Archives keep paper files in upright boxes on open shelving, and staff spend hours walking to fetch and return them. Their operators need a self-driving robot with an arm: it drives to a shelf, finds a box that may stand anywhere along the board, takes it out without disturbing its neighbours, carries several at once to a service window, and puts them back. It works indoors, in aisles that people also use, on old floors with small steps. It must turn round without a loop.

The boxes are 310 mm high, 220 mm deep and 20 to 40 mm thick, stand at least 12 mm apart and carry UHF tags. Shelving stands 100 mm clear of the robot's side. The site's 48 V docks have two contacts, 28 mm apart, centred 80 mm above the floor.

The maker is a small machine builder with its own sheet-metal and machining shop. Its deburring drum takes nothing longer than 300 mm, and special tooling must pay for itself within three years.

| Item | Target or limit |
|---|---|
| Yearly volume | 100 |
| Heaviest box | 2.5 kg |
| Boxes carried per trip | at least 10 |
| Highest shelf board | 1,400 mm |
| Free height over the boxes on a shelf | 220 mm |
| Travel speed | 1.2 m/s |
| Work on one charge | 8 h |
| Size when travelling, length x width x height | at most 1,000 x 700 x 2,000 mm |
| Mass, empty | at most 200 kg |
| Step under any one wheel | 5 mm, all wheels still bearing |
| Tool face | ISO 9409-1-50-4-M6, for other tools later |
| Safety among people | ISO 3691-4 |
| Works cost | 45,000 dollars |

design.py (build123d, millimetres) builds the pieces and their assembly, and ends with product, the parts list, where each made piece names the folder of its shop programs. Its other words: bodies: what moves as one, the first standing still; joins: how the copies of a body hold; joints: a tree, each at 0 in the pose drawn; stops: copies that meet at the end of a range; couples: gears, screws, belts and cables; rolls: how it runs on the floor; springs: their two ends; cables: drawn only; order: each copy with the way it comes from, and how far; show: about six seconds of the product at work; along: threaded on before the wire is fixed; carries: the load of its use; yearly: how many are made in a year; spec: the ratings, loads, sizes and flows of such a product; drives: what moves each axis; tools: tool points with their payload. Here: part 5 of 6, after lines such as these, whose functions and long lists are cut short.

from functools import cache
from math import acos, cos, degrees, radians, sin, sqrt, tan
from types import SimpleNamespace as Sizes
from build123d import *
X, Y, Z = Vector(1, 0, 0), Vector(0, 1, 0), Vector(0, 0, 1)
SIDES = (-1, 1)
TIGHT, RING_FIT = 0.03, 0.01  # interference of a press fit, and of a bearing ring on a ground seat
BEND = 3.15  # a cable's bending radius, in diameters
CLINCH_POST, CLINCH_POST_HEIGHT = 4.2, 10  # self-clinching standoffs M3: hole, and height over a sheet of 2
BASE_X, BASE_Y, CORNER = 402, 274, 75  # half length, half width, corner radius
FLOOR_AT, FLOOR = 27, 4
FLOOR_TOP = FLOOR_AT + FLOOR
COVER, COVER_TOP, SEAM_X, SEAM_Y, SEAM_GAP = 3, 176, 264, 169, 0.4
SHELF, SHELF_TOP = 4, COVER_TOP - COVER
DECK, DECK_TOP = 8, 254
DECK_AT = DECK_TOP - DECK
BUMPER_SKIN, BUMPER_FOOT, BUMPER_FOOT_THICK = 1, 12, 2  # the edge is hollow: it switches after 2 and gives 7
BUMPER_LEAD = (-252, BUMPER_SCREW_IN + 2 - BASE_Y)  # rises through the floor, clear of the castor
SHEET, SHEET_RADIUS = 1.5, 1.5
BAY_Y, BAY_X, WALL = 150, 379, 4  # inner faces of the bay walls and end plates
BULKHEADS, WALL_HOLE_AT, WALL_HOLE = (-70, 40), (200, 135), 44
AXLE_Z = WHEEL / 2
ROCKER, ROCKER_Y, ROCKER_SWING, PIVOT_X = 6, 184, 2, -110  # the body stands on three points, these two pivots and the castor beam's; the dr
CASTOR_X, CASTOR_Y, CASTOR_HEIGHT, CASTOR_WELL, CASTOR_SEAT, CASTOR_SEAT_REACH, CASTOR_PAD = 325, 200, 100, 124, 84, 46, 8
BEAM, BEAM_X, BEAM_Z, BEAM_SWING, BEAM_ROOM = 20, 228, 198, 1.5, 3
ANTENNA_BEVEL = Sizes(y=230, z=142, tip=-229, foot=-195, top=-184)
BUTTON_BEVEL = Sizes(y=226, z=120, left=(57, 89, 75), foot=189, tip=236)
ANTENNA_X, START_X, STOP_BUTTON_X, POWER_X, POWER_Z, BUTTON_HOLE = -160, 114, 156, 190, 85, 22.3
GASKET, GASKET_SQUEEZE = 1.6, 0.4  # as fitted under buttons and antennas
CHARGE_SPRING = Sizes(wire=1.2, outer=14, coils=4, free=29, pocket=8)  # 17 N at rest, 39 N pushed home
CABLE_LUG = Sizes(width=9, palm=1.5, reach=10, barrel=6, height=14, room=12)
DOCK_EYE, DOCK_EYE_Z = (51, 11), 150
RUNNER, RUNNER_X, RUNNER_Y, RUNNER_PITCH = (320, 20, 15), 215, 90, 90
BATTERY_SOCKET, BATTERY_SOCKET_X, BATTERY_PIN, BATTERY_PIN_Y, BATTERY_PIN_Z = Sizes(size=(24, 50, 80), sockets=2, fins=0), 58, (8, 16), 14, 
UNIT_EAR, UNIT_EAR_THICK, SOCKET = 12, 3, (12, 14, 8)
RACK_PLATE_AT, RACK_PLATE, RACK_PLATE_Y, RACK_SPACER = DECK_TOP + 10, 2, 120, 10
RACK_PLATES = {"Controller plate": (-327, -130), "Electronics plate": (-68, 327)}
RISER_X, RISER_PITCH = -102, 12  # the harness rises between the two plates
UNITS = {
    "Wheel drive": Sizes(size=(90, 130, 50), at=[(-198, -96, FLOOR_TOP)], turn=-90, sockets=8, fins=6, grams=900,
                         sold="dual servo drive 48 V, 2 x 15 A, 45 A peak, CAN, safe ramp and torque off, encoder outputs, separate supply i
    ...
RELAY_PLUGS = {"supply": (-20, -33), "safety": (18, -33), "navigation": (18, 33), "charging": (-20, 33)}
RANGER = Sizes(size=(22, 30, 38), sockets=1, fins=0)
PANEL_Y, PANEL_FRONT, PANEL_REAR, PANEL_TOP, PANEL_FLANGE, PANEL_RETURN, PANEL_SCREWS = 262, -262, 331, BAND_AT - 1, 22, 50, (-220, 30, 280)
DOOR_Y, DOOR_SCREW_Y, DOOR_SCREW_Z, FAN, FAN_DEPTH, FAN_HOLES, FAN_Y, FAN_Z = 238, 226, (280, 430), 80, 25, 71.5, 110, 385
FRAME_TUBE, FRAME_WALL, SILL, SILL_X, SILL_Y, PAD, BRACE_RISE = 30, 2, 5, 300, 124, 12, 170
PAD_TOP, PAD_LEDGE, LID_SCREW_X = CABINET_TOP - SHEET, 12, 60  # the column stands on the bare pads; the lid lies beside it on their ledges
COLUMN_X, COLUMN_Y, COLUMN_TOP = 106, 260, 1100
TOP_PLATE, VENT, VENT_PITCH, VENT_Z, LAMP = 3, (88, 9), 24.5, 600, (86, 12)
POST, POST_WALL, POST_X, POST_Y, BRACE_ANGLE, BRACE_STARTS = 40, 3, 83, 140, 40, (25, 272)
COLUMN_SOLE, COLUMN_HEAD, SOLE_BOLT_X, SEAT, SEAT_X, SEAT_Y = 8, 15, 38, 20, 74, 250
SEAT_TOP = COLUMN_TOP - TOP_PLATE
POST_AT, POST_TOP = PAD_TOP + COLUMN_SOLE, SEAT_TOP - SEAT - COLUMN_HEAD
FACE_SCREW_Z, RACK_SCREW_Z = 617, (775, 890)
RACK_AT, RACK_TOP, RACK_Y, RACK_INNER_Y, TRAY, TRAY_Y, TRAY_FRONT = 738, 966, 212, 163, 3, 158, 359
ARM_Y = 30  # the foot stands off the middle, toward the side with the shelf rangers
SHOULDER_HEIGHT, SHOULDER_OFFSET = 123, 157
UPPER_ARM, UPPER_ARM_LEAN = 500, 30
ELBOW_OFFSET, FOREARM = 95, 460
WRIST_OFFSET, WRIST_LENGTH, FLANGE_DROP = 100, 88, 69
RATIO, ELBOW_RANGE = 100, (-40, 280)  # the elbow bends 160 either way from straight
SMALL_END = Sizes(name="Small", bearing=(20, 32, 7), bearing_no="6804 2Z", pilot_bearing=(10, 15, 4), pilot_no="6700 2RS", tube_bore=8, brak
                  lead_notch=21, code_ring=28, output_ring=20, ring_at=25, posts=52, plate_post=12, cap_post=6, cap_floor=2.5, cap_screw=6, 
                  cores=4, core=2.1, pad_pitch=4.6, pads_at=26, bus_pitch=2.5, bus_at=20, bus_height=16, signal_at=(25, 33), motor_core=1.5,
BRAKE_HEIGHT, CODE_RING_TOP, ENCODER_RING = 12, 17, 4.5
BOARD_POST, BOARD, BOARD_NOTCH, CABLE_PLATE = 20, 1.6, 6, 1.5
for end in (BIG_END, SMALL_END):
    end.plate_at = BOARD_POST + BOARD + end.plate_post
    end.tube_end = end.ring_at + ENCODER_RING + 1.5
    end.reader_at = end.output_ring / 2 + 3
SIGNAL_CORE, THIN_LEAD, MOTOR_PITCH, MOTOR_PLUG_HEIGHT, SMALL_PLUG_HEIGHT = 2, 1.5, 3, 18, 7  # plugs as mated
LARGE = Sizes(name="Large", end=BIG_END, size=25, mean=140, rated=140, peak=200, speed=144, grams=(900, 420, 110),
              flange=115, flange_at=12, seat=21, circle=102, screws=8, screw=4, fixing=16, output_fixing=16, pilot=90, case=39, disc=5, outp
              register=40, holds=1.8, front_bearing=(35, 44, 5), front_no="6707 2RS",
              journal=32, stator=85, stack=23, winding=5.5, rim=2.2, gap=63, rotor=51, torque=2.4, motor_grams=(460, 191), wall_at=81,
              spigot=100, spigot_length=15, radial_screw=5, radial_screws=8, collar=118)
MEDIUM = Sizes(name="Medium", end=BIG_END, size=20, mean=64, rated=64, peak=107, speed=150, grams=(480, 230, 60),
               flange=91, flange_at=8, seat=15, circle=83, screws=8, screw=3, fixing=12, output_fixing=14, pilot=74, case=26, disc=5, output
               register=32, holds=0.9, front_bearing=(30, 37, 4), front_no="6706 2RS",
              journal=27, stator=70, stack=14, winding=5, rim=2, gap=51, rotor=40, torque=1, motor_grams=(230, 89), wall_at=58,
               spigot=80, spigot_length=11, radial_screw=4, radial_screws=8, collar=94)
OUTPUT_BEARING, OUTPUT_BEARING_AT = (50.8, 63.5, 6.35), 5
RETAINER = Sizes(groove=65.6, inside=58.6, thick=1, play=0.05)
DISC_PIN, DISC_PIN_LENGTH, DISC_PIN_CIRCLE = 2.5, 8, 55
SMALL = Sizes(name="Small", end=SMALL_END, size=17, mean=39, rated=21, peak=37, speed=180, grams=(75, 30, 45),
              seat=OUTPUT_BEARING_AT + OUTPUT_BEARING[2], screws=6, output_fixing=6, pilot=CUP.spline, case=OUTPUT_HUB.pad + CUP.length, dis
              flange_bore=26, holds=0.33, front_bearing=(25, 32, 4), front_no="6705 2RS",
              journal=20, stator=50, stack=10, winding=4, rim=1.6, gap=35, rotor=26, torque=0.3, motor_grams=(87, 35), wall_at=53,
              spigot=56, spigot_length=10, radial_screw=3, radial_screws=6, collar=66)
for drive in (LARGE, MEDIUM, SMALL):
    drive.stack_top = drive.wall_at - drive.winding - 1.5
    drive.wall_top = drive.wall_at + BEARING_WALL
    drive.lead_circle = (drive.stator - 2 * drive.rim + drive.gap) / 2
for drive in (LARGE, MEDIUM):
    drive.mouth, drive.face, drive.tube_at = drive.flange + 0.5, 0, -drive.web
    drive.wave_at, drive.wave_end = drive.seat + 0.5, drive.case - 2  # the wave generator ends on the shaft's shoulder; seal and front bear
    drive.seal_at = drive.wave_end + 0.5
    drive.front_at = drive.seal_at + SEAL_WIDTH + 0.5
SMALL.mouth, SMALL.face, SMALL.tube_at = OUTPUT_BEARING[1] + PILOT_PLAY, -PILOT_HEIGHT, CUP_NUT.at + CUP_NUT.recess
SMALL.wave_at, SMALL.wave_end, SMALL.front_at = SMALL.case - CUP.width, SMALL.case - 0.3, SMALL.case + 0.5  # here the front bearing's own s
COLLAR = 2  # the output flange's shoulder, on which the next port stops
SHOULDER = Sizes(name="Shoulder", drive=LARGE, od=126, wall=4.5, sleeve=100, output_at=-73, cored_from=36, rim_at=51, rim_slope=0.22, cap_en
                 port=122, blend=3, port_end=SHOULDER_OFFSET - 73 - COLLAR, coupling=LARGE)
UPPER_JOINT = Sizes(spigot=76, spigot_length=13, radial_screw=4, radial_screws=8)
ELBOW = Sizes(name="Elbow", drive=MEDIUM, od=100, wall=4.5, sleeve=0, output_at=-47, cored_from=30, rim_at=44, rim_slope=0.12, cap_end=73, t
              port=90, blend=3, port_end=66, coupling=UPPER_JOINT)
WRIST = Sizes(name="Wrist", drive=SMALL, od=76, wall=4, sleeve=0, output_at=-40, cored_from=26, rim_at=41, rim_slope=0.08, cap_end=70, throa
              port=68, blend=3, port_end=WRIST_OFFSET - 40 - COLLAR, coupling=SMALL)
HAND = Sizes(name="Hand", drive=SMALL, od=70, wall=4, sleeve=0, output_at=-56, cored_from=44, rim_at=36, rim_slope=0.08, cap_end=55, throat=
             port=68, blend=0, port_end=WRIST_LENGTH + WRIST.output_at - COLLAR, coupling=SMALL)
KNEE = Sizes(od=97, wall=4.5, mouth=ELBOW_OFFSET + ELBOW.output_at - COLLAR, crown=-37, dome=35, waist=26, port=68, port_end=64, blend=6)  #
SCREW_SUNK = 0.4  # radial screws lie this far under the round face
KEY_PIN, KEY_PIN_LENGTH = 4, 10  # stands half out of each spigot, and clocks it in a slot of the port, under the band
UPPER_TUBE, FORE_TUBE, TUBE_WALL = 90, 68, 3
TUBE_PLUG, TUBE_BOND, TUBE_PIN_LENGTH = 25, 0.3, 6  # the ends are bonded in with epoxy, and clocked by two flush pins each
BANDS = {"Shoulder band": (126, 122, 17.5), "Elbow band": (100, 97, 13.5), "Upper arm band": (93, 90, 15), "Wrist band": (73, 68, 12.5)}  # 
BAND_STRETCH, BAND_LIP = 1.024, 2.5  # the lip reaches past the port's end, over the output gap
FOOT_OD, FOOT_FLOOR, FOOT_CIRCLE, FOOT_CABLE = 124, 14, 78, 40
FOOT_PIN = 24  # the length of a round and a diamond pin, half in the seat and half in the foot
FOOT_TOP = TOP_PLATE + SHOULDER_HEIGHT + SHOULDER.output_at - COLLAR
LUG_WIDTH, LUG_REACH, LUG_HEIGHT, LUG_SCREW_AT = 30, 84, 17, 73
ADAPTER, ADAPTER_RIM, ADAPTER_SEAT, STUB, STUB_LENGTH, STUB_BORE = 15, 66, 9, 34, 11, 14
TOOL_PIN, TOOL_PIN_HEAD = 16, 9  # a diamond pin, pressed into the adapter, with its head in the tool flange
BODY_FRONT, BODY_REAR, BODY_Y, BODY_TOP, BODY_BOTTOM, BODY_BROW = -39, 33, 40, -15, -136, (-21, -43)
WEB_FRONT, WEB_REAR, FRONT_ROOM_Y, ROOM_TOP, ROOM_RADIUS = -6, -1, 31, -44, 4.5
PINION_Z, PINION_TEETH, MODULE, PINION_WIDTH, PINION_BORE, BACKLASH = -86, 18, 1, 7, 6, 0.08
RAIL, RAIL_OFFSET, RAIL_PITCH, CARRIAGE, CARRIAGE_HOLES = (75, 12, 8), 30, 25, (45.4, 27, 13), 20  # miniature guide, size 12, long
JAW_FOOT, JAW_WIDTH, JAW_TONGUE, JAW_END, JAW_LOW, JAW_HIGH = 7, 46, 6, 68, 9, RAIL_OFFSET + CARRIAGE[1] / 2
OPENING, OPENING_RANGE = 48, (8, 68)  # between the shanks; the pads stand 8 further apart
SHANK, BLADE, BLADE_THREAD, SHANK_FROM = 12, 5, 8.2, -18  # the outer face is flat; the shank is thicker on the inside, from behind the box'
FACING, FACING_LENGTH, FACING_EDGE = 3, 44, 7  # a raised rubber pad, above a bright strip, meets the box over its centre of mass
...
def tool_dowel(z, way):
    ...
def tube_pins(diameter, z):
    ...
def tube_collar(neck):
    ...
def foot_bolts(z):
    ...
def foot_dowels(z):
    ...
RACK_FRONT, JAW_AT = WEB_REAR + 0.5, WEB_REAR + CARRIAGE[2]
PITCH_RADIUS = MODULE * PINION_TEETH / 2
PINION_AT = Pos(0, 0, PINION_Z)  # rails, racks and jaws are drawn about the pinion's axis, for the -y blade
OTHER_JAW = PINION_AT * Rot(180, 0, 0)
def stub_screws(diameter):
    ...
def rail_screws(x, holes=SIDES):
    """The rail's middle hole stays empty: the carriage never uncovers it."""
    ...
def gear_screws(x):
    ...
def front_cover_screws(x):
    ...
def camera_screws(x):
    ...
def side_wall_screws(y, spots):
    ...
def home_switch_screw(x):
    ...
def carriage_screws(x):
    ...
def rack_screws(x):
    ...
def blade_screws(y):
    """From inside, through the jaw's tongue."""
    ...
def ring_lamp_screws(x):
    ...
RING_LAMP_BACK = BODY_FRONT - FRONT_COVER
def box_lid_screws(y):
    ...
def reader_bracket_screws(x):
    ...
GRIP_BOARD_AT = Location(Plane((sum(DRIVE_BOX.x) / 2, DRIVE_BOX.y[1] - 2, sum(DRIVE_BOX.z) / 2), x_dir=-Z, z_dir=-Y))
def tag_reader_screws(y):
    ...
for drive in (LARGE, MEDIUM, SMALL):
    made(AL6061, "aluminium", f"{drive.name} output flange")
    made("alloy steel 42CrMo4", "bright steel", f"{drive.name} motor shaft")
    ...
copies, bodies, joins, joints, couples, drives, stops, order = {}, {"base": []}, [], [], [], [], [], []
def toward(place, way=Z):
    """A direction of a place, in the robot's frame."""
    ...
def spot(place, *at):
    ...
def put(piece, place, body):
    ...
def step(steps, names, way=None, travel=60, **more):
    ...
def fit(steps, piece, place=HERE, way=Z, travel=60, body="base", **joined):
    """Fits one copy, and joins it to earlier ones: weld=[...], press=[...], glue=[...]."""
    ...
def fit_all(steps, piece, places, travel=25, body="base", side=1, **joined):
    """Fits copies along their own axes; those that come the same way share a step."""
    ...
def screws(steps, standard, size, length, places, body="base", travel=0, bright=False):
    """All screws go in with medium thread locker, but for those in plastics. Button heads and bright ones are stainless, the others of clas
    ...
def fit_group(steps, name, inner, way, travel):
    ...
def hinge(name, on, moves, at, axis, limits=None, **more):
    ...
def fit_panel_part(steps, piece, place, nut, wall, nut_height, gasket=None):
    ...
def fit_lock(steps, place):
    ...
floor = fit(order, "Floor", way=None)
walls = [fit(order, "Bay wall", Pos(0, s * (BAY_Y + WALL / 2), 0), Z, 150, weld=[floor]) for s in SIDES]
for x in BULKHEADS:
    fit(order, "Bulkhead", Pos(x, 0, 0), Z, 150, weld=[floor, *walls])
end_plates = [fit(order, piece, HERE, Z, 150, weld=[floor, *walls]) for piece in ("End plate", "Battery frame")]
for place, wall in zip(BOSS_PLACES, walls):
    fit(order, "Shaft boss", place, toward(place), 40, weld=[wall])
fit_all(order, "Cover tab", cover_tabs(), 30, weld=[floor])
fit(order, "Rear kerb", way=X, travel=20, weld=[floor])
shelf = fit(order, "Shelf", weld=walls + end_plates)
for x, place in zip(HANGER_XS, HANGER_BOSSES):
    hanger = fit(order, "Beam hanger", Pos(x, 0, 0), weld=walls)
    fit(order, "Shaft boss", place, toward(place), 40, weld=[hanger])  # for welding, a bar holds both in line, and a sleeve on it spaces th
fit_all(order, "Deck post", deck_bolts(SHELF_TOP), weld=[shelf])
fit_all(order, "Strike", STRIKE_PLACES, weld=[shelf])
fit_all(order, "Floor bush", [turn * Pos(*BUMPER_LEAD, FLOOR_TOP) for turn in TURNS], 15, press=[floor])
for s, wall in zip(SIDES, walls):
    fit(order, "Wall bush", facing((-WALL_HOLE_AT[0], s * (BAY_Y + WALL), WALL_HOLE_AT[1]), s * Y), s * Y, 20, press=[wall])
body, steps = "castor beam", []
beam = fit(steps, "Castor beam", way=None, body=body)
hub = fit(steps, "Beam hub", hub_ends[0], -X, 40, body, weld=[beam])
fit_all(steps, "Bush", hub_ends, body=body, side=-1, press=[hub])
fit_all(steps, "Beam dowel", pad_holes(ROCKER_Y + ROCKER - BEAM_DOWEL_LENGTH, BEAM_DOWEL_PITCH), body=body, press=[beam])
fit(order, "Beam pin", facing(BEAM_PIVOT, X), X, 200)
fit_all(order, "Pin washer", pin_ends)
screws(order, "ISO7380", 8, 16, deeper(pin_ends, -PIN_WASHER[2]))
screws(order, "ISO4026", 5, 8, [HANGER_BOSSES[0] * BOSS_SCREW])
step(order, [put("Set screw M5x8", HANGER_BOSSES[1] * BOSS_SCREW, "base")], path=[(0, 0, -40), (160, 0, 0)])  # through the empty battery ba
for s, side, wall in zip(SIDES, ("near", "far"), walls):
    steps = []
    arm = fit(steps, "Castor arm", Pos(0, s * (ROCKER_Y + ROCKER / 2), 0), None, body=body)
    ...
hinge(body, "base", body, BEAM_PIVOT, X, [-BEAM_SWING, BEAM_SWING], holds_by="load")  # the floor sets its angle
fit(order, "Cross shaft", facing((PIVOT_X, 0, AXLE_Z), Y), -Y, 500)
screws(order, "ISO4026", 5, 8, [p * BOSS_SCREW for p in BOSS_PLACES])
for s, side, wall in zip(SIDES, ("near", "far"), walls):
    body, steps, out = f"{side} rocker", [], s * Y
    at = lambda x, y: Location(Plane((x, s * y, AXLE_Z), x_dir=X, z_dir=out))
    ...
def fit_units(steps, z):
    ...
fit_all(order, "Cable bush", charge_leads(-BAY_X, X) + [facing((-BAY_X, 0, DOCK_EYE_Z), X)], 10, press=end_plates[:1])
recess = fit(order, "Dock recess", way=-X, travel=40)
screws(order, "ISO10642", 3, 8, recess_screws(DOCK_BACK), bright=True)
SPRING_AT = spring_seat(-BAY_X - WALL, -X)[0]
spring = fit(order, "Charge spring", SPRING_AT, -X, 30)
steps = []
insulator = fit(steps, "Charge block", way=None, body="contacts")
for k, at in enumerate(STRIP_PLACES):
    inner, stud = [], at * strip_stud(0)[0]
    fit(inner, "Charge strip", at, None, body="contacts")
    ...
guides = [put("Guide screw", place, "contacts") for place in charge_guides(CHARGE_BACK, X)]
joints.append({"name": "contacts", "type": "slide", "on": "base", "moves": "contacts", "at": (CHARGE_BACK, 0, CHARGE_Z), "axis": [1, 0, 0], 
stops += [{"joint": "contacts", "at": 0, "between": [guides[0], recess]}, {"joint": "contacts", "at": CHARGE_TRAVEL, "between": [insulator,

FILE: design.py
springs = [{"copy": spring, "from": ["base", tuple(SPRING_AT.position)], "to": ["contacts", tuple(spot(SPRING_AT, 0, 0, CHARGE_SPRING.fitted))]}]
fit(order, "Docking camera", way=-X, travel=40)
screws(order, "ISO4762", 4, 10, dock_eye_screws(-BAY_X, X), travel=90)
fit_units(order, FLOOR_TOP)
fit_units(order, SHELF_TOP)
fit(order, "Battery socket", travel=160)
screws(order, "ISO4762", 4, 8, within(BATTERY_SOCKET_AT, ear_screws(BATTERY_SOCKET)))
for at in RUNNER_PLACES:
    step(order, [put("Battery runner", at, "base")], path=[(0, 0, 30), (360, 0, 0)])
    screws(order, "ISO10642", 4, 20, within(at, runner_screws(RUNNER[2] - SCREW_SUNK)))
fit_all(order, "Shelf ranger", RANGER_PLACES, 90)
screws(order, "ISO4762", 4, 8, [at * p for at in RANGER_PLACES for p in ear_screws(RANGER)])

# ---- Covers of the base, neck, safety edges and deck
fit(order, "Front cover", way=-X, travel=110)
screws(order, "ISO7380", 4, 8, cover_screws(-BASE_X))
for turn, side in zip(TURNS, ("near", "far")):
    steps = []
    fit(steps, "Side cover", turn, None)
    for piece, place in (("Stop button", bevel_place(BUTTON_BEVEL, STOP_BUTTON_X)), ("Start button", bevel_place(BUTTON_BEVEL, START_X)), ("Power button", POWER_PLACE)):
        fit_panel_part(steps, piece, turn * place, "Button nut", COVER, 6, "Button gasket")
    fit_panel_part(steps, "Antenna", turn * bevel_place(ANTENNA_BEVEL, ANTENNA_X), "Antenna nut", COVER, 3, "Antenna gasket")
    fit_group(order, f"{side} cover", steps, toward(turn, -Y), 110)
    steps = []
    corner = fit(steps, "Scanner corner", turn, None)
    fit(steps, "Service socket", turn * SERVICE_PLACE, toward(turn * SERVICE_PLACE), 20, snap=[corner])
    fit_group(order, f"{side} corner", steps, toward(turn, -Y), 160)
    fit(order, "Plain corner", turn, toward(turn, Y), 160)
    screws(order, "ISO4762", 4, 8, within(turn, side_screws(COVER_TOP) + corner_screws(COVER_TOP, 1) + corner_screws(COVER_TOP, -1)))
    fit(order, "Scanner", turn * SCANNER_AT * Pos(0, 0, COVER_TOP), toward(turn, -Y), 120)
    screws(order, "ISO7380", 4, 10, within(turn * SCANNER_AT, scanner_screws(COVER_TOP + 3)))
for turn, piece in zip(TURNS, ("Long neck panel", "Short neck panel")):
    steps = []
    fit(steps, piece, turn, None)
    for place in neck_locks():
        fit_lock(steps, turn * place)
    fit_group(order, piece.lower(), steps, Z, 90)
fit(order, "Front neck panel", travel=90)
fit_all(order, "Neck spacer", within(HALF_TURN, end_screws(SHELF_TOP)))
steps = []
fit(steps, "Rear neck panel", HALF_TURN, None)
for piece, place in SWITCH_PLACES.items():
    fit_panel_part(steps, piece, place, "Button nut", SHEET, 6)
fit_group(order, "rear neck panel", steps, Z, 90)
screws(order, "ISO4762", 4, 10, [turn * p for turn in TURNS for p in end_screws(COVER_TOP + SHEET)], travel=90)
for turn in TURNS:
    for piece, long, way in (("Long bumper", True, -X - Y), ("Corner bumper", False, X - Y)):
        fit(order, piece, turn, toward(turn, way.normalized()), 80)
        screws(order, "ISO4762", 4, 6, within(turn, bumper_screws(long, FLOOR_AT - BUMPER_FOOT_THICK)))
steps = []
fit(steps, "Deck", way=None)
for s, piece in zip(SIDES, ("Near side panel", "Far side panel")):
    inner = []
    panel = fit(inner, piece, way=None)
    fit_all(inner, "Clinch nut", [p * Rot(180, 0, 0) for p in door_screws(PANEL_REAR - SHEET, s)] + panel_screws(DECK_TOP + SHEET, s), 10, press=[panel])
    fit_group(steps, piece.lower(), inner, s * Y, 70)
    screws(steps, "ISO7380", 4, 12, [p * Rot(180, 0, 0) for p in panel_screws(DECK_AT, s)])
fit_group(order, "deck", steps, Z, 60)

# ---- Battery: it goes into the closed base as it does in service, along its runners onto its socket
fit(order, "Battery", way=X, travel=370)
screws(order, "ISO4762", 4, 8, battery_screws(BATTERY_REAR + UNIT_EAR_THICK))
fit(order, "Rear cover", HALF_TURN, X, 110)
screws(order, "ISO7380", 4, 8, within(HALF_TURN, cover_screws(-BASE_X)))

# ---- Cabinet. The plates' screws are reached behind the black panels; unplugged, both leave through the rear door and free the deck's hatch
fit_all(order, "Spacer", rack_plate_screws(DECK_TOP))

for piece, span in RACK_PLATES.items():
    steps = []
    plate = fit(steps, piece, way=None)
    fit_all(steps, "Clinch nut", [p * Rot(180, 0, 0) for p in deeper(unit_screws(RACK_PLATE_AT + RACK_PLATE, span), RACK_PLATE)], 10, press=[plate])
    if piece == "Electronics plate":
        fit_all(steps, "Clinch standoff", within(RELAY_BOARD_PLACE, relay_board_screws(-CLINCH_POST_HEIGHT - RACK_PLATE)), side=-1, press=[plate])
        fit(steps, "Relay board", RELAY_BOARD_PLACE, travel=20)
        screws(steps, "ISO4762", 3, 6, within(RELAY_BOARD_PLACE, relay_board_screws(BOARD)))
    fit_group(order, piece.lower(), steps, Z, 210)
screws(order, "ISO4762", 5, 20, rack_plate_screws(RACK_PLATE_AT + RACK_PLATE))
fit_units(order, RACK_PLATE_AT + RACK_PLATE)
steps, posts = [], {}
for s, turn in zip(SIDES[::-1], TURNS):
    inner = []
    sill = fit(inner, "Sill", turn, None)
    for t in SIDES:
        posts[s, t] = fit(inner, "Cabinet post", Pos(t * POST_X, s * POST_Y, FRAME_AT), weld=[sill])
        foot = Plane((t * (POST_X + FRAME_TUBE / 2 + BRACE_RISE), s * POST_Y, FRAME_AT), x_dir=(-t, 0, -1), z_dir=(-t, 0, 1))
        fit(inner, "Cabinet brace", Location(foot), t * X, weld=[sill, posts[s, t]])
    fit(inner, "Cabinet pad", Pos(0, s * POST_Y, FRAME_TOP), weld=[posts[s, t] for t in SIDES])
    fit_group(steps, f"cabinet side {s}", inner, s * Y, 80)
for t in SIDES:
    fit(steps, "Cabinet rail", facing((t * POST_X, FRAME_TUBE / 2 - POST_Y, FRAME_TOP - FRAME_TUBE / 2), Y), t * X, weld=[posts[s, t] for s in SIDES])
fit_group(order, "cabinet frame", steps, Z, 210)
screws(order, "ISO4762", 8, 25, deck_bolts(FRAME_AT))
steps = []
hood = fit(steps, "Hood", way=None)
back = fit(steps, "Hood back", way=X, weld=[hood])
inserts = [fit(steps, "Saddle", turn, toward(turn, Y), weld=[hood]) for turn in TURNS] + [fit(steps, "Front recess", way=X, weld=[hood])]
fit(steps, "Lid", weld=[hood, back, *inserts])
fit_group(order, "hood", steps, Z, 310)
screws(order, "ISO7380", 4, 8, LID_SCREWS)
steps = []
fit(steps, "Rear door", way=None)
fit_all(steps, "Fan", FAN_PLACES, 40, side=-1)
screws(steps, "ISO7380", 4, 8, [at * p for at in FAN_PLACES for p in fan_screws(SHEET)])
fit_group(order, "rear door", steps, X, 90)
screws(order, "ISO7380", 4, 8, door_screws(PANEL_REAR + SHEET, 1) + door_screws(PANEL_REAR + SHEET, -1))

# ---- Column
steps, posts = [], {}
for s in SIDES:
    inner = []
    sole = fit(inner, "Column sole", Pos(0, s * POST_Y, PAD_TOP), None)
    for t, turn in zip(SIDES, TURNS):
        posts[s, t] = fit(inner, "Column post", Pos(t * POST_X, s * POST_Y, POST_AT) * turn, weld=[sole])
    fit(inner, "Column head", Pos(0, s * POST_Y, POST_TOP), weld=[posts[s, t] for t in SIDES])
    fit_group(steps, f"column side {s}", inner, s * Y, 80)
for t in SIDES:
    for s, rise in zip(SIDES, BRACE_STARTS):
        lean = radians(BRACE_ANGLE)
        foot = Plane((t * POST_X, s * (POST / 2 - POST_Y), POST_AT + rise), x_dir=(0, -s * sin(lean), cos(lean)), z_dir=(0, s * cos(lean), sin(lean)))
        fit(steps, "Column brace", Location(foot), t * X, weld=[posts[u, t] for u in SIDES])
for post, place in zip(posts.values(), copies["Column post"]):
    for size, nuts in POST_NUTS.items():
        fit_all(steps, f"Rivet nut M{size}", within(place, nuts), crimp=[post])
fit_group(order, "column frame", steps, Z, 60)
screws(order, "ISO4762", 10, 20, seat_bolts(POST_AT))
steps = []
seat = fit(steps, "Arm seat", way=None)
FOOT_AT = Pos(0, ARM_Y, SEAT_TOP)
round_pin, diamond_pin = within(FOOT_AT, foot_dowels(-FOOT_PIN / 2))
fit(steps, "Foot dowel", round_pin, Z, 25, press=[seat])
fit(steps, "Foot diamond pin", diamond_pin * Pos(0, 0, FOOT_PIN) * Rot(180, 0, 0), Z, 25, press=[seat])
fit_group(order, "arm seat", steps, Z, 60)
screws(order, "ISO4762", 10, 25, seat_bolts(SEAT_TOP - 10.5))
for turn in TURNS:
    fit(order, "Status lamp", turn, toward(turn, -Y), 20)
    screws(order, "ISO4762", 3, 8, within(turn, lamp_screws(-SEAT_Y - 3)))
    fit(order, "Column end", turn, toward(turn, -Y), 160)
for turn in TURNS:
    fit(order, "Column face", turn, toward(turn, -X), 60)
    screws(order, "ISO7380", 4, 12, within(turn, face_screws(-COLUMN_X, [FACE_SCREW_Z])))
fit(order, "Column top")
screws(order, "ISO10642", 3, 8, top_screws(COLUMN_TOP), bright=True)

# ---- Racks
for turn, name in zip(TURNS, ("front rack", "rear rack")):
    steps = []
    fit(steps, "Tray", turn, None)
    for y in DIVIDER_YS:
        fit(steps, "Divider", turn * Pos(0, y, 0), toward(turn, -X), 270)
    screws(steps, "ISO10642", 3, 12, [turn * divider_screw(y, RACK_AT) for y in DIVIDER_YS])
    for s, side in zip(SIDES, ("Left", "Right")):
        inner = []
        cheek = fit(inner, f"{side} cheek", turn, None)
        fit_all(inner, "Insert", within(turn, cheek_screws(s, TRAY)), 10, press=[cheek])
        fit(inner, f"{side} infill", turn, toward(turn, -s * Y), 60, glue=[cheek])
        fit_group(steps, f"{name} {side.lower()} cheek", inner, toward(turn, s * Y), 80)
        screws(steps, "ISO10642", 3, 8, within(turn, cheek_screws(s)))
    fit_group(order, name, steps, toward(turn, -X), 60)
    screws(order, "ISO7380", 6, 20, within(turn, face_screws(TRAY_BACK, RACK_SCREW_Z)))

# ---- Arm: the frames of its housings, with z toward the cap and x along the port
LEAN = Vector(sin(radians(UPPER_ARM_LEAN)), 0, cos(radians(UPPER_ARM_LEAN)))


def frame(at, cap, port):
    return Location(Plane(at, x_dir=port, z_dir=cap))


J1 = frame((0, ARM_Y, COLUMN_TOP + SHOULDER_HEIGHT), Z, Y)
J2 = frame(J1.position + SHOULDER_OFFSET * Y, Y, LEAN)
J3 = frame(J2.position + UPPER_ARM * LEAN, Y, -LEAN)
KNEE_AT = frame(J3.position - ELBOW_OFFSET * Y, Y, -X)
J4 = frame(KNEE_AT.position - FOREARM * X, -Y, X)
J5 = frame(J4.position + WRIST_OFFSET * Y, X, -Y)
J6 = frame(J5.position - WRIST_LENGTH * X, Z, X)
TOOL = Pos(J6.position - FLANGE_DROP * Z)


def fit_bearing(steps, name, place, way, travel, inner, outer, how="press"):
    """inner and outer: the body of each ring, and the seats to which it is joined now."""
    rings = [put(f"{name} {race} ring", place, body) for race, (body, *_) in (("inner", inner), ("outer", outer))]
    step(steps, rings, way, travel)
    joins.extend([ring, seat, how] for ring, (_, *seats) in zip(rings, (inner, outer)) for seat in seats)
    return rings


def fit_key(steps, mouth, coupling, spigot, body):
    fit_all(steps, "Key pin", deeper([mouth * key_place(coupling)], KEY_PIN_LENGTH / 2), 15, body, press=[spigot])


def fit_hollow_unit(steps, drive, base, out, link, driven):
    step(steps, reducer := [put(f"{drive.name} reducer case", base, link), put(f"{drive.name} reducer output", out, driven)], -toward(base), 60)
    screws(steps, "ISO4762", drive.screw, drive.fixing, within(base, reducer_screws(drive, drive.flange_at)), link)
    return reducer[1]


def fit_cup_set(steps, name, case, base, out, link, driven, reach):
    """Cup and circular spline are meshed and greased, and go over the wave generator while the motor is turned by hand. The hub follows, on its bearing."""
    cap, inner, aside = toward(base), [], []
    step(inner, gears := [put("Flexspline", out, driven), put("Circular spline", base, link)])
    nut = fit(aside, "Cup nut", out, None, body=driven)
    fit(aside, "Small cable tube", out, cap, 20, driven, glue=[nut])
    fit_group(inner, f"{name} tube", aside, cap, 40)
    fit_group(steps, f"{name} gears", inner, -cap, reach)
    screws(steps, "ISO4762", 3, 12, within(base, spline_screws(SMALL.wave_at)), link, 40)
    inner = []
    hub = fit(inner, "Output hub", out, None, body=driven)
    _, race = fit_bearing(inner, "Output bearing", out * Pos(0, 0, OUTPUT_BEARING_AT), -cap, 20, [driven, hub], [link], "glue")
    fit_group(steps, f"{name} hub", inner, -cap, 30)
    joins.extend([[race, case, "glue"], [hub, gears[0], "glue"]])  # the cup's boss is bonded as well as screwed
    step(steps, [put("Retaining ring", base * Pos(0, 0, OUTPUT_BEARING_AT - RETAINER.thick), link)], in_place="wound")
    screws(steps, "ISO4762", 3, 12, within(out, cup_screws(SMALL.face)), driven)
    fit(steps, "Bearing spacer", out, -cap, 15, driven)
    return gears[0]


def build_joint(name, housing, at, mouth, link, driven, limits=(-360, 360)):
    """One joint module. Its housing belongs to link; its output belongs to driven, and is clocked to the mouth that takes it."""
    drive, end, steps, rotor = housing.drive, housing.drive.end, [], f"{name} rotor"
    size, rear, cap, cup = drive.name, end.name, toward(at), drive is SMALL
    base, out = at * Pos(0, 0, housing.output_at), mouth * Pos(0, 0, COLLAR)
    wall, reach = base * Pos(0, 0, drive.wall_top), drive.wall_top + end.tube_end + 20
    case = fit(steps, "Dark wrist housing" if at is J4 else f"{housing.name} housing", at, None, body=link)
    stator = fit(steps, f"{size} stator", base, -cap, reach, link, glue=[case])
    race, _ = fit_bearing(steps, f"{rear} bearing", base * Pos(0, 0, drive.wall_at), -cap, reach, [rotor], [link, case], "glue")
    inner = []
    shaft = fit(inner, f"{size} motor shaft", base, None, body=rotor)
    magnets = fit(inner, f"{size} rotor", base, cap, 60, rotor, glue=[shaft])
    fit_bearing(inner, f"{size} front bearing", base * Pos(0, 0, drive.front_at), -cap, 40, [rotor, shaft], [link])
    aside = []
    disc = fit(aside, "Spline carrier" if cup else f"{size} adapter disc", base, None, body=link)
    if cup:
        fit_all(aside, "Carrier pin", within(base, disc_pins(drive.case + drive.disc - DISC_PIN_LENGTH / 2, Z)), 10, link, press=[disc])
    else:
        fit(aside, f"{size} shaft seal", base * Pos(0, 0, drive.seal_at), -cap, 10, link, press=[disc])
    fit_group(inner, f"{name} disc", aside, -cap, 40)
    generator = fit(inner, f"{size} wave generator", base, -cap, 30, rotor, press=[shaft])  # on the bench, up to the shaft's shoulder
    fit_group(steps, rotor, inner, -cap, reach)  # a sleeve backs the rear bearing's inner ring, through the wall
    joins.extend([[shaft, race, "press"], [disc, case, "glue"]])
    gear = fit_cup_set(steps, name, case, base, out, link, driven, reach) if cup else fit_hollow_unit(steps, drive, base, out, link, driven)
    inner = []
    flange = fit(inner, "Tool flange" if housing is HAND else f"{size} output flange", out, None, body=driven)
    if not cup:
        fit(inner, f"{size} cable tube", out, cap, 20, driven, glue=[flange])
    fit_all(inner, f"{size} output dowel", within(out, output_dowel(drive, drive.face + drive.output_screw)), 15, driven, -1, press=[flange])
    if housing is HAND:
        screws(steps, "ISO4026", 3, 4, within(at, deeper(grease_plugs(), SCREW_SUNK)), link)
    else:
        fit_key(inner, mouth, drive, flange, driven)
    fit_group(steps, f"{name} output", inner, -cap, reach)
    screws(steps, "ISO4762", drive.output_screw, drive.output_fixing, within(out, output_screws(drive, -drive.web)), driven)
    step(steps, [put("Brake key", base * brake_key_place(drive), rotor)], path=[tuple(toward(base, X) * 5), tuple(cap * 60)])
    brake = [put(f"{size} brake", wall, link), put(f"{size} brake hub", base * Pos(0, 0, drive.wall_at + end.bearing[2]), rotor)]
    step(steps, brake, cap, 60)
    joins.append([brake[1], shaft, "glue"])
    screws(steps, "ISO4762", end.brake_screw, 16, within(wall, brake_screws(end, BRAKE_HEIGHT)), link)
    fit_bearing(steps, f"{rear} pilot bearing", wall * Pos(0, 0, CODE_RING_TOP - end.pilot_bearing[2]), cap, 50, [driven], [rotor, shaft], "glue")  # no ring is tight: it keeps its clearance, and floats
    fit(steps, f"{rear} code ring", wall * Pos(0, 0, CODE_RING_TOP - ENCODER_RING), cap, 50, rotor, glue=[shaft])
    fit_all(steps, f"Standoff M3x{BOARD_POST}", within(wall, post_places(end, 0)), 50, link)
    inner = []
    board = fit(inner, f"{rear} joint board", wall * Pos(0, 0, BOARD_POST), None, body=link)
    fit(inner, f"{rear} code reader", wall, -cap, 10, link, solder=[board])
    fit_group(steps, f"{name} board", inner, cap, 50)
    fit_all(steps, f"Standoff M3x{end.plate_post}", within(wall, post_places(end, BOARD_POST + BOARD)), 30, link)
    fit(steps, f"{rear} output ring", wall, cap, 30, driven)
    screws(steps, "ISO4026", 3, 4, within(wall, ring_screw(end, end.pilot_bearing[0] - RING_FIT + 2 * 4)), driven)
    inner = []
    fit(inner, f"{rear} cable plate", wall * Pos(0, 0, end.plate_at), None, body=link)
    fit(inner, f"{rear} output reader", wall, -cap, 10, link)
    screws(inner, "ISO4762", 2, 4, within(wall, reader_screws(end, end.plate_at + CABLE_PLATE)), link)
    fit_group(steps, f"{name} encoder", inner, cap, 30)
    fit_all(steps, f"Standoff M3x{end.cap_post}", within(wall, post_places(end, end.plate_at + CABLE_PLATE)), 20, link)
    parent, child = (driven, link) if housing is SHOULDER else (link, driven)
    hinge(name, parent, child, at.position, cap, list(limits))  # within this range the controller keeps the arm off itself, the column and the racks
    hinge(rotor, link, rotor, at.position, cap)
    ratio = -RATIO if cup else RATIO + 1  # the cup is the output of the wrists, the circular spline that of the others
    couples.append({"follows": rotor, "drive": name, "ratio": -ratio if housing is SHOULDER else ratio, "between": [generator, gear], "unit": True})
    drives.append({"joint": name, "by": [stator, magnets], "rated": drive.rated, "peak": drive.peak, "speed": drive.speed, "brake": True})
    return steps, case


def close_port(mouth, coupling, diameter, band, piece, body):
    """Radial screws through a port into its spigot, and the rubber band that hides them."""
    screws(order, "ISO10642", coupling.radial_screw, coupling_screw_length(coupling, diameter), within(mouth, port_screws(coupling, diameter)), body, 40)
    name = put(band, mouth * Pos(0, 0, BAND_LIP - BANDS[band][2]), body)
    step(order, [name], in_place="opened")
    joins.append([name, piece, "press"])  # stretched on, it grips by its own tension


def build_link(tube, diameter, ends, body):
    """A tube with its two ends bonded and pinned in. Each end: piece, its place, the place of its shoulder, and the coupling of its spigot."""
    steps = []
    middle = fit(steps, tube, ends[0][2], None, body=body)
    for piece, place, shoulder, coupling in ends:
        end = fit(steps, piece, place, -toward(shoulder), 60, body, glue=[middle])
        fit_all(steps, "Tube pin", deeper(within(shoulder, tube_pins(diameter, TUBE_PLUG / 2)), TUBE_PIN_LENGTH), 15, body, press=[end])
        if coupling:
            fit_key(steps, place, coupling, end, body)
    return steps


def link_end(piece, port, coupling, neck=None):
    return piece, port, port * Pos(0, 0, tube_collar(neck)), coupling


foot = fit(order, "Arm foot", FOOT_AT)
screws(order, "ISO4762", 8, 30, within(FOOT_AT, foot_bolts(FOOT_FLOOR)))
fit(order, "Foot lug", FOOT_AT)
screws(order, "ISO4762", 6, 25, [FOOT_AT * Pos(0, -LUG_SCREW_AT, LUG_HEIGHT - 7)])
FOOT_MOUTH, KNEE_MOUTH, KNEE_PORT = FOOT_AT * Pos(0, 0, FOOT_TOP), KNEE_AT * Pos(0, 0, KNEE.mouth), KNEE_AT * port_frame(KNEE)
PORT1, PORT2, PORT3, PORT4, PORT5, PORT6 = [at * port_frame(housing) for at, housing in ((J1, SHOULDER), (J2, SHOULDER), (J3, ELBOW), (J4, WRIST), (J5, WRIST), (J6, HAND))]

steps, waist = build_joint("waist", SHOULDER, J1, FOOT_MOUTH, "shoulder link", "base")
fit_group(order, "waist joint", steps, Z, 40)
close_port(FOOT_MOUTH, LARGE, SHOULDER.port, "Shoulder band", foot, "base")
steps, shoulder = build_joint("shoulder", SHOULDER, J2, PORT1, "upper arm", "shoulder link")
fit_group(order, "shoulder joint", steps, Y, 40)
close_port(PORT1, LARGE, SHOULDER.port, "Shoulder band", waist, "shoulder link")
steps = build_link("Upper arm tube", UPPER_TUBE, [link_end("Shoulder tube end", PORT2, LARGE, SHOULDER.port), link_end("Elbow tube end", PORT3, UPPER_JOINT)], "upper arm")
fit_group(order, "upper arm link", steps, LEAN, 40)
close_port(PORT2, LARGE, SHOULDER.port, "Shoulder band", shoulder, "upper arm")
steps, elbow = build_joint("elbow", ELBOW, J3, KNEE_MOUTH, "upper arm", "forearm", ELBOW_RANGE)
fit_group(order, "elbow joint", steps, LEAN, 40)
close_port(PORT3, UPPER_JOINT, ELBOW.port, "Upper arm band", elbow, "upper arm")
steps = build_link("Forearm tube", FORE_TUBE, [("Knee", KNEE_AT, KNEE_PORT, None), link_end("Forearm tube end", PORT4, SMALL)], "forearm")
fit_group(order, "forearm link", steps, -Y, 40)
close_port(KNEE_MOUTH, MEDIUM, KNEE.od, "Elbow band", "Knee-1", "forearm")
for name, housing, at, port, mouth, link, driven in (("wrist 1", WRIST, J4, PORT4, PORT5, "forearm", "wrist link 1"), ("wrist 2", WRIST, J5, PORT5, PORT6, "wrist link 1", "wrist link 2"),
                                                     ("wrist 3", HAND, J6, PORT6, J6 * Pos(0, 0, HAND.output_at - COLLAR) * TOOL_CLOCK.inverse(), "wrist link 2", "hand")):
    steps, case = build_joint(name, housing, at, mouth, link, driven)
    fit_group(order, f"{name} joint", steps, -toward(port), 40)
    close_port(port, SMALL, housing.port, "Wrist band", case, link)
ARM_JOINTS = ((SHOULDER, J1, "shoulder link"), (SHOULDER, J2, "upper arm"), (ELBOW, J3, "upper arm"), (WRIST, J4, "forearm"), (WRIST, J5, "wrist link 1"), (HAND, J6, "wrist link 2"))
for housing, at, link in ARM_JOINTS:  # the caps go on last, once the leads are plugged in
    fit(order, f"{housing.name} cap", at, toward(at), 60, link)
    end = housing.drive.end
    screws(order, "ISO4762", 3, end.cap_screw, within(at, post_places(end, cap_boss(housing) + end.cap_floor)), link, 40)

# ---- Gripper
steps = []
adapter = fit(steps, "Tool adapter", TOOL, None, body="hand")
fit_all(steps, "Tool dowel", within(TOOL, tool_dowel(TOOL_PIN_HEAD, -Z)), body="hand", side=-1, press=[adapter])
fit_group(order, "tool adapter", steps, -Z, 30)
screws(order, "ISO4762", 6, 16, within(TOOL, tool_screws(ADAPTER_SEAT - ADAPTER)), "hand", 60)

steps, inner = [], []
gripper = fit(steps, "Gripper body", TOOL, None, body="hand")
fit(steps, "Cable sleeve", TOOL * Pos(0, 0, BODY_TOP + STUB_LENGTH - STUB_SLEEVE[2]), Z, 25, "hand", press=[gripper])
fit(steps, "Box bush", TOOL * facing((BOX_HOLE[0], FRONT_ROOM_Y, BOX_HOLE[1]), -Y), -Y, 15, "hand", press=[gripper])
PINION_PLACE = TOOL * frame((RACK_FRONT, 0, PINION_Z), X, Z)
step(inner, motor := [put("Gear motor", TOOL, "hand"), put("Gear shaft", PINION_PLACE, "pinion")])
pinion = fit(inner, "Pinion", PINION_PLACE, X, 20, "pinion")
screws(inner, "ISO4026", 3, 4, [PINION_PLACE * facing((6.5, 0, PINION_WIDTH + 4), X)], "pinion")
fit_group(steps, "grip drive", inner, -X, 70)
fit(steps, "Camera", TOOL, -X, 50, "hand")
screws(steps, "ISO4762", 3, 10, within(TOOL, gear_screws(WEB_REAR)), "hand")
screws(steps, "ISO10642", 3, 10, within(TOOL, camera_screws(WEB_REAR)), "hand")
fit(steps, "Arm bush", TOOL * facing((ARM_HOLE[0], REAR_ROOM_Y, ARM_HOLE[1]), -Y), -Y, 10, "hand", press=[gripper])
fit(steps, "Home switch", TOOL, X, 50, "hand")
screws(steps, "ISO4762", 2, 10, within(TOOL, home_switch_screw(WEB_REAR + 5)), "hand")
JAW_TRAVEL = [(OPENING - gap) / 2 for gap in OPENING_RANGE[::-1]]
PER_DEGREE = radians(PITCH_RADIUS)
hinge("grip", "hand", "pinion", PINION_PLACE.position, -X, [travel / PER_DEGREE for travel in JAW_TRAVEL])
# 1.1 N m is 61 N on each blade, which bends it by 3.6, and with the facings 98 N of friction on a box; the board limits the current to 80 N
drives.append({"joint": "grip", "by": motor, "rated": 1.1, "peak": 1.45, "speed": 127, "brake": True})
JAWS = [(s, side, TOOL * place, f"{side.lower()} jaw") for s, side, place in zip(SIDES, ("Near", "Far"), (PINION_AT, OTHER_JAW))]

for s, _, at, body in JAWS:
    step(steps, guide := [put("Rail", at, "hand"), put("Carriage", at, body)], X, 50)
    for k in (1, -1):
        screws(steps, "ISO4762", 3, 8, within(at, rail_screws(WEB_REAR + RAIL[2] - 4.5, [k])), "hand")
    steps[-1]["aside"] = {guide[1]: [0, -s * JAW_TRAVEL[1], 0]}
for s, side, at, body in JAWS:
    inner = []
    jaw = fit(inner, "Jaw", at, None, body=body)
    rack = fit(inner, "Rack", at, -X, 15, body)
    screws(inner, "ISO4762", 2.5, 10, within(at, rack_screws(JAW_AT + JAW_FOOT)), body)
    blade = fit(inner, f"{side} blade", TOOL, s * Y, 20, body)
    screws(inner, "ISO10642", 4, 12, within(at, blade_screws(JAW_TONGUE - OPENING / 2)), body)
    fit(inner, "Blade facing", TOOL * Pos(0, s * (OPENING / 2 + SHANK - BLADE - FACING / 2), 0), -s * Y, 20, body, glue=[blade])
    fit_group(steps, body, inner, X, 240)
    screws(steps, "ISO4762", 3, 10, within(at, carriage_screws(JAW_AT + JAW_FOOT)), body, 100)
    joints.append({"name": body, "type": "slide", "on": "hand", "moves": body, "at": tuple(spot(at, JAW_AT, 0, RAIL_OFFSET)), "axis": [0, -s, 0], "range": JAW_TRAVEL})
    couples.append({"follows": body, "drive": "grip", "ratio": PER_DEGREE, "between": [rack, pinion]})
    stops += [{"joint": body, "at": travel, "between": [jaw, gripper]} for travel in JAW_TRAVEL]
inner = []
fit(inner, "Gripper cover", TOOL, None, body="hand")
step(inner, [put("Ring lamp", TOOL, "hand"), put("Diffuser", TOOL, "hand")], -X, 20)
screws(inner, "ISO4762", 3, 8, within(TOOL, ring_lamp_screws(BODY_FRONT)), "hand")
fit_group(steps, "lamp cover", inner, -X, 60)
screws(steps, "ISO7380", 3, 8, within(TOOL, front_cover_screws(RING_LAMP_BACK)), "hand")
plate = fit(steps, "Sensor plate", TOOL, -Y, 20, "hand")
fit_all(steps, "Gripper bush", within(TOOL, side_wall_screws(-BODY_Y - 2, [SENSOR_HOLE])), 10, "hand", press=[plate])
fit(steps, "Range sensor", TOOL, -Y, 20, "hand")
screws(steps, "ISO4762", 3, 30, within(TOOL, side_wall_screws(RANGE_SENSOR.y[0] + 6, SENSOR_SCREWS)), "hand")
inner = []
box = fit(inner, "Drive box", TOOL, None, body="hand")
fit_all(inner, "Insert", within(TOOL, box_lid_screws(DRIVE_BOX.y[1] - 2) + reader_bracket_screws(DRIVE_BOX.x[1])), 10, "hand", press=[box])
fit_group(steps, "drive box", inner, Y, 40)
screws(steps, "ISO4762", 3, 12, within(TOOL, side_wall_screws(DRIVE_BOX.y[0] + DRIVE_BOX.wall, BOX_SCREWS)), "hand")
inner, GRIP_BOARD = [], TOOL * GRIP_BOARD_AT
lid = fit(inner, "Box lid", TOOL, None, body="hand")
fit_all(inner, "Clinch standoff", within(GRIP_BOARD, post_places(SMALL_END, -2)), body="hand", side=-1, press=[lid])
fit_all(inner, "Gripper bush", within(TOOL, side_wall_screws(DRIVE_BOX.y[1], [READER_LEAD])), 10, "hand", press=[lid])
fit(inner, "Small joint board", GRIP_BOARD * Pos(0, 0, CLINCH_POST_HEIGHT), -Y, 20, "hand")
screws(inner, "ISO4762", 3, 6, within(GRIP_BOARD, post_places(SMALL_END, CLINCH_POST_HEIGHT + BOARD)), "hand")
fit_group(steps, "box lid", inner, Y, 40)
screws(steps, "ISO7380", 3, 8, within(TOOL, box_lid_screws(DRIVE_BOX.y[1])), "hand")
inner = []
fit(inner, "Reader bracket", TOOL, None, body="hand")
fit(inner, "Tag reader", TOOL, -X, 200, "hand")
screws(inner, "ISO7380", 4, 8, within(TOOL, tag_reader_screws(READER.y[1] + 2)), "hand")
fit_group(steps, "tag reader", inner, Y, 60)
screws(steps, "ISO7380", 3, 8, within(TOOL, reader_bracket_screws(DRIVE_BOX.x[1] + 2)), "hand")
fit_group(order, "gripper", steps, -Z, 30)
screws(order, "ISO10642", 4, 25, within(TOOL, stub_screws(ADAPTER_RIM - 2 * SCREW_SUNK)), "hand")

# ======================================================================================================================
# ======================================================================================================================
# 48 V: battery with its 50 A fuse - drawer socket - isolator - fuse block, behind the locked -y neck panel. From its 10 A fuse: both converters. From its
#     40 A fuse: the two safety contactors in series, the wheel drive and the arm controller (2 x 6 mm2). From its 2 A fuse: the brake release.
# Battery: it reports charge, temperature and alarms through the socket's signal pins, by CAN, to the navigation controller. That one sends the robot to
#     the dock at 25 per cent, and parks it and shuts the computers down at 8 per cent or on an alarm, before the pack's protection opens.
# Charging, 30 A fuse: strips - lugs - charging contactor - diode; each of the two keeps the strips dead off the dock. The charge socket, for a robot that
#     is off or flat, has the diode module's second input. The safety controller allows no travel while the contactor's mirror contact shows it closed,
#     or while a plug bridges the socket's pilot contacts.
# On and off: both converters run only while their remote loop is closed, by a power button or by the relay board's hold relay, which the navigation
#     controller lets go once the computers have shut down. Off, nothing has 24 V or 12 V, all contactors are open, and the drain is 0.3 W.
#     The loop shares the cables from button to safety controller, relay board and converters; the buttons' second pole reports them.
# 24 V, 10 A: converter - computer, fans, relay board. From the relay board's fuses: safety controller with scanners, navigation controller, charging contactor's coil.
# 12 V, 5 A: converter - radio switch. The navigation controller feeds the shelf rangers and the docking camera, the computer the status lamps.
# Wheels: the dual drive (2 x 15 A, 45 A peak) feeds each motor, its brake and its encoder through one hybrid cable.
# Scanners: each sends its scans by Ethernet to the navigation controller, which maps and steers by them. Its other lead brings supply and field choice
#     from the safety controller and takes two stop channels back. That controller picks the field from both wheel encoders: 0.9 m at 1.2 m/s, down to
#     the narrow one that the navigation controller may ask for at dock and shelf, under 0.08 m/s, where the safety edges' stroke is enough to stop in.
#     The wheels run only while the arm controller safely reports the arm stowed: as it stands here, but with waist and wrist 3 each turned by 180 degrees. Out of that pose the arm has its own field, 3.3 m all
#     round (1.27 of reach, 0.8 walked while it stops, 1.12 reached over the scan, 0.1 of error). While anything stands in it, a shelf too, the arm
#     controller's safe limits hold the blades to 250 mm/s and 100 N; within 0.5 m of their sweep, all but the mapped shelf stops the arm.
# Stop: a scanner field ramps wheels (1.5 m/s2) and arm to a watched standstill, with the power on; they go on 2 s after it clears. Stop buttons and
#     safety edges (two channels; each corner edge plugs into a long one) start the same ramps; then, after 1 s at most, torque goes off, both contactors
#     drop and the spring brakes close, until the green button resets it. If the supply fails, the wheel brakes alone give 12 N m each, or 1.4 m/s2 at 230 kg.
#     On a smooth floor they may skid: the safety controller caps reversing at 0.3 m/s, with 0.9 m of field behind.
# Brake release: the key feeds the brakes alone, past the open contactors: one way the wheel drive's brake input, so that the robot can be pushed; held
#     the other way, by a pair of its own, the waist's coil, so that the arm swings aside. A diode keeps that supply off the bus, and the bridges dead.
#     The other joints bear weight; their brakes slip under about 200 N at the wrist.
# Arm, 48 V, limited and fused at 25 A: loose cores, drawn one by one, run from board to board through the hollow shafts, where they twist; the thin one
#     is a quad for CAN and single-pair Ethernet. With all drives beyond it at rated torque and speed, 24 A pass the waist's board (2 x 2.5 mm2; each pole
#     has both contacts of its own plug, 2 x 15 A). 7.7 A leave the elbow's through its 12 A fuse, 12 A for a moment (4 x 0.5 mm2; two 8 A contacts a pole).
#     Each lead is soldered under one board and tied to its standoff; its plugs pass the next shaft in turn, and go in under the cap. Those of shoulder and elbow mate in
#     the upper arm. The crimped pins of the four-core leads and of the motors pass their holes singly, and then snap into their plugs.
#     Each joint board drives its motor (22 A peak in a phase on the large boards, 8 A on the small) and its brake, and reads both encoders.
# Gripper: a seventh board drives the gear motor and reads the home switch. It gives 12 V, 1 A to camera, ring lamp, range sensor and tag reader (9 W);
#     the last two answer on its spare absolute encoder plug, and the motor's encoder has a plug of its own. Its jumper is soldered shut, and ends the CAN bus with 120 ohms.

cables, taken = [], {}
POWER, SIGNAL, NETWORK = "#c8501e plastic", "black rubber", "#2f8f4e plastic"


def bends(body, diameter, *corners):
    """Points and directions along straight runs, joined by bends of a little over three diameters."""
    corners = [Vector(c) for c in corners]
    ways = [(b - a).normalized() for a, b in zip(corners, corners[1:])]
    points = [(corners[0], ways[0])]
    for corner, come, go in zip(corners[1:], ways, ways[1:]):
        radius, half = BEND * diameter, radians(come.get_angle(go)) / 2
        middle = corner + (go - come).normalized() * radius * (1 / cos(half) - 1)
        points += [(corner - come * radius * tan(half), come), (middle, (come + go).normalized()), (corner + go * radius * tan(half), go)]
    points.append((corners[-1], ways[-1]))
    return [[body, tuple(p), tuple(way)] for k, (p, way) in enumerate(points) if not k or (p - points[k - 1][0]).length > 0.5]


def backward(run):
    return [[body, p, tuple(-v for v in way)] for body, p, way in run[::-1]]


def cable(diameter, finish, *corners, body="base"):
    cables.append({"d": diameter, "finish": finish, "through": bends(body, diameter, *corners)})


def plug(name, copy=0):
    """The next free socket of an electric unit."""
    taken[name, copy] = k = taken.get((name, copy), -1) + 1
    return spot(unit_place(UNITS[name], copy), *socket_spots(UNITS[name])[k])


def relay_plug(name):
    return spot(RELAY_BOARD_PLACE, *RELAY_PLUGS[name], BOARD)


def above(point, z):
    return Vector(point.X, point.Y, z)


def arch(a, b, z):
    return [a, above(a, z), above(b, z), b]


def riser(lane, low, b, high):
    """From the base up through the deck, on one of a row of lanes, and down onto a socket in the cabinet."""
    at = Vector(RISER_X, lane * RISER_PITCH)
    return [above(at, low), above(at, high), above(b, high), b]


def rising(a, lane, low, b, high):
    return [a, above(a, low), *riser(lane, low, b, high)]


def gallery(side, lane, x):
    """From x along the outside of a bay wall, and in through its front hole, on one of six lanes."""
    hole = Vector(-WALL_HOLE_AT[0], 0, WALL_HOLE_AT[1]) + Vector(13, 0, 0).rotate(Axis.Y, -60 * lane)
    y = side * (BAY_Y + 19 + 2 * (lane % 3))
    return [Vector(x, y, hole.Z), Vector(hole.X, y, hole.Z), Vector(hole.X, side * (BAY_Y - 16), hole.Z)]


def past_beam(track, lane, x):
    """From x along the outside of the far castor arm, on one of four tracks, and round the beam's leg into the gallery."""
    y = CASTOR_Y + 6 * track
    return [Vector(x, y, SCANNER_LEADS_Z), Vector(BEAM_X - 2 * BEAM, y, SCANNER_LEADS_Z), *gallery(1, lane, 120)]


def onto(corners, socket, z=None):
    return [*corners, above(socket, z or corners[-1].Z), socket]


# ---- Supply
def switch_back(name, y=0, z=0):
    return spot(SWITCH_PLACES[name], 0, 0, -47) + Vector(0, y, z)


def over_beam(name, y=0, run=24):
    """From the back of a switch, up over the castor beam and its hangers."""
    b = switch_back(name, y)
    return [b, b - 0.6 * run * X, above(b - run * X, BEAM_WAY), Vector(HANGER_XS[0], b.Y, BEAM_WAY)]


def from_fuse(*corners):
    """Up from the fuse block's next socket, and inward under the deck."""
    a = plug("Main fuse")
    return [a, above(a, NECK_WAY), *corners]


def window(y):
    """In the front bulkhead's cable way."""
    return Vector(BULKHEADS[0], y, WINDOW_WAY)


NECK_WAY, BEAM_WAY, WINDOW_WAY, SCANNER_LEADS_Z = DECK_AT - 14, DECK_AT - 10, 140, 150
a, data = [spot(BATTERY_SOCKET_AT, *at) for at in socket_spots(BATTERY_SOCKET)]
cable(8, POWER, a, above(a, BEAM_WAY), *over_beam("Isolator", 5, 32)[::-1])
cable(8, POWER, *from_fuse(*over_beam("Isolator", -5, 32)[::-1]))
cable(4, POWER, *from_fuse(*over_beam("Brake release", -6)[::-1]))
cable(8, POWER, *onto(from_fuse(Vector(40, -110, NECK_WAY)), plug("Contactor", 0)))
cable(8, POWER, *arch(plug("Contactor", 0), plug("Contactor", 1), 160))
cable(8, POWER, *arch(plug("Contactor", 1), plug("Wheel drive"), 172))
cable(8, POWER, *rising(plug("Wheel drive"), -6, 185, plug("Arm controller"), 450))
cable(6, POWER, *from_fuse((40, 40, NECK_WAY), *riser(0, NECK_WAY, plug("Converter 24 V"), 400)))
cable(5, POWER, *arch(plug("Converter 24 V"), plug("Converter 12 V"), 345))
for lead, x, z in zip(charge_leads(CHARGE_FACE + CABLE_LUG.height, X), (-360, -345), (156, 145)):
    cable(5, POWER, *onto([lead.position, Vector(x, lead.position.Y, lead.position.Z), Vector(x, lead.position.Y, z)], plug("Contactor", 2)))
    cables[-1]["through"][0][0] = cables[-1]["through"][1][0] = "contacts"
cable(6, POWER, *arch(plug("Contactor", 2), plug("Charge diode"), 130))
cable(6, POWER, *onto([*over_beam("Charge socket", -3), Vector(0, 18, 190)], plug("Charge diode")))
cable(6, POWER, *onto(from_fuse(Vector(20, 60, NECK_WAY - 10)), plug("Charge diode")))
cable(4, POWER, *onto([*over_beam("Brake release"), Vector(0, -50, 190)], plug("Wheel drive")))
cable(5, POWER, *arch(plug("Converter 24 V"), relay_plug("supply"), 365))
cable(4, POWER, *arch(plug("Converter 24 V"), plug("Computer"), 380))
cable(4, POWER, *arch(plug("Converter 12 V"), plug("Radio switch"), 355))
for s in SIDES:
    cable(3, SIGNAL, *arch(Vector(PANEL_REAR - FAN_DEPTH / 2, s * FAN_Y, FAN_Z + FAN / 2), plug("Converter 24 V"), 440))
    cable(7, POWER, *onto([a := plug("Wheel drive"), above(a, WINDOW_WAY), window(s * 45)], Vector(0, s * 45, AXLE_Z + 30)))
    cables[-1]["through"][-1][0] = "near rocker" if s < 0 else "far rocker"
    top = Vector(0, s * (SEAT_Y + 5.5), COLUMN_TOP - LAMP[1] + 0.2)
    cable(3, SIGNAL, *onto([top, above(top, POST_TOP - 30), Vector(0, s * 75, POST_TOP - 30), Vector(0, s * 75, 420)], plug("Computer")))

# ---- Control and stop circuit
cable(4, SIGNAL, *rising(plug("Safety controller"), -1, 208, relay_plug("safety"), 390))
cable(4, SIGNAL, *rising(plug("Navigation controller"), 3, 205, relay_plug("navigation"), 390))
cable(3, SIGNAL, *rising(plug("Contactor", 2), 1, 200, relay_plug("charging"), 395))
for k in range(3):  # the coils of the two safety contactors, and the mirror contacts of all three
    cable(3, SIGNAL, *arch(plug("Safety controller"), plug("Contactor", k), 132))
for z in (154, 148):  # ramp and torque off; the wheels' speeds
    cable(4, SIGNAL, *arch(plug("Safety controller"), plug("Wheel drive"), z))
cable(4, NETWORK, *arch(plug("Safety controller"), plug("Navigation controller"), 141))
for lane in (-3, -2):  # ramp and torque off; the arm's safe limits, and its report that it is stowed
    cable(4, SIGNAL, *rising(plug("Safety controller"), lane, 200, plug("Arm controller"), 430))
cable(3, SIGNAL, *onto([*over_beam("Charge socket", 4), Vector(0, 30, 215)], plug("Safety controller")))  # pilot contacts
cable(4, SIGNAL, *onto([data, above(data, WINDOW_WAY), window(data.Y)], plug("Navigation controller")))  # battery
cable(4, SIGNAL, *arch(plug("Navigation controller"), plug("Wheel drive"), 120))
cable(4, NETWORK, *rising(plug("Navigation controller"), 2, 195, plug("Radio switch"), 370))
cable(4, NETWORK, *arch(plug("Computer"), plug("Radio switch"), 362))
cable(4, NETWORK, *arch(plug("Arm controller"), plug("Radio switch"), 422))
cable(4, NETWORK, *onto([Vector(-BAY_X - WALL, 0, DOCK_EYE_Z), Vector(-360, 0, DOCK_EYE_Z)], plug("Navigation controller")))
for place in RANGER_PLACES:
    cable(4, SIGNAL, *arch(spot(place, *socket_spots(RANGER)[0]), plug("Navigation controller"), DECK_AT - 8))
for s, turn in zip(SIDES, TURNS):
    start, stop = [turn * bevel_place(BUTTON_BEVEL, x) * Pos(0, 0, -40) for x in (START_X, STOP_BUTTON_X)]
    back, antenna, socket = spot(turn * POWER_PLACE, 0, 0, GASKET - 28), turn * bevel_place(ANTENNA_BEVEL, ANTENNA_X), turn * SERVICE_PLACE
    cable(3, SIGNAL, spot(start, 10.5, 0, 0), spot(stop, -10.5, 0, 0))
    cable(3, SIGNAL, back, (back.X, stop.position.Y, back.Z), (back.X, stop.position.Y, stop.position.Z), spot(stop, 10.5, 0, 0))
    cable(4, SIGNAL, *onto([spot(stop, 0, 10.5, 0), spot(stop, 0, 34, 0), *gallery(s, 1, stop.position.X)], plug("Safety controller")))
    for track, (finish, y, lane, unit) in enumerate(((SIGNAL, 5, 2, "Safety controller"), (NETWORK, -5, 5, "Navigation controller"))):
        way = past_beam(track, lane, 300) if s > 0 else [spot(SCANNER_AT, 40, y + 27, SCANNER_LEADS_Z), *gallery(s, lane, -255)]
        cable(4, finish, *onto([*[spot(turn * SCANNER_AT, 0, y, z) for z in (COVER_TOP, SCANNER_LEADS_Z)], *way], plug(unit)))
    edge = spot(turn, *BUMPER_LEAD, FLOOR_AT)
    way = past_beam(3, 3, edge.X) if s > 0 else [Vector(edge.X, -ROCKER_Y, 156), *gallery(s, 3, -240)]
    cable(3, SIGNAL, *onto([edge, above(edge, 156), *way], plug("Safety controller"), 150))
    way = [spot(antenna, 0, 0, GASKET - 12), spot(antenna, 0, 0, -27), *gallery(s, 0, antenna.position.X)]
    cable(3, SIGNAL, *way, *riser(4 * s, way[-1].Z, plug("Radio switch"), 410))
    way = [spot(socket, 0, 0, -14), spot(socket, 0, 0, -27), *(past_beam(2, 4, 300) if s > 0 else [spot(socket, 42, -12, -27), *gallery(s, 4, -345)])]
    cable(3, NETWORK, *way, *riser(5 * s, way[-1].Z, plug("Radio switch"), 415))


# ---- Arm
def on_circle(radius, angle, z=0):
    return Vector(radius, 0, z).rotate(Axis.Z, angle)


def lead_cores(end):
    """The supply cores and the signal quad: where each lies in the cable tube, leaves its plug on a board's top, starts under a board, and passes the throat."""
    cores, top = [], BOARD_POST + BOARD
    for k in range(end.cores):
        lane = k - (end.cores - 1) / 2
        tube = Vector(0, lane * end.bus_pitch) if end.cores == 2 else on_circle(end.core + 0.05, 90 * lane)
        cores.append(Sizes(d=end.core, finish=POWER, tube=tube, plug=Vector(end.bus_at, lane * end.bus_pitch, top + end.bus_height),
                           start=Vector(end.pads_at, lane * end.pad_pitch, BOARD_POST), lane=lane * (end.core + 0.1)))
    at = on_circle(*end.signal_at)
    return cores + [Sizes(d=SIGNAL_CORE, finish=SIGNAL, tube=Vector(), plug=above(at, top + end.bus_height), start=above(at, BOARD_POST - SMALL_PLUG_HEIGHT),
                          lane=at.Y / abs(at.Y) * (end.cores * (end.core + 0.1) + SIGNAL_CORE) / 2)]


def bearing_wall(housing, at):
    return at * Pos(0, 0, housing.output_at + housing.drive.wall_top)


def beside(shift, *corners):
    """The corners of a core that keeps its place in a bundle."""
    ways = [(b - a).normalized() for a, b in zip(corners, corners[1:])]
    line = [corners[0] + shift]
    for corner, come, go in zip(corners[1:], ways, ways[1:] + ways[-1:]):
        line.append(line[-1] + come * (corner - line[-1]).dot(come + go) / come.dot(come + go))
    return line


def through_shaft(housing, at, link, driven, core, socket=None):
    """From the output flange through the hollow shaft, and over the cable plate down into a plug on the board."""
    wall, socket = bearing_wall(housing, at), core.plug if socket is None else socket
    run = bends(link, core.d, *[spot(wall, p) for p in arch(core.tube, above(socket, BOARD_POST + BOARD), socket.Z + BEND * core.d)])
    return [[driven, tuple(spot(at, above(core.tube, housing.output_at - housing.drive.web))), tuple(toward(at))], *run[1:]]
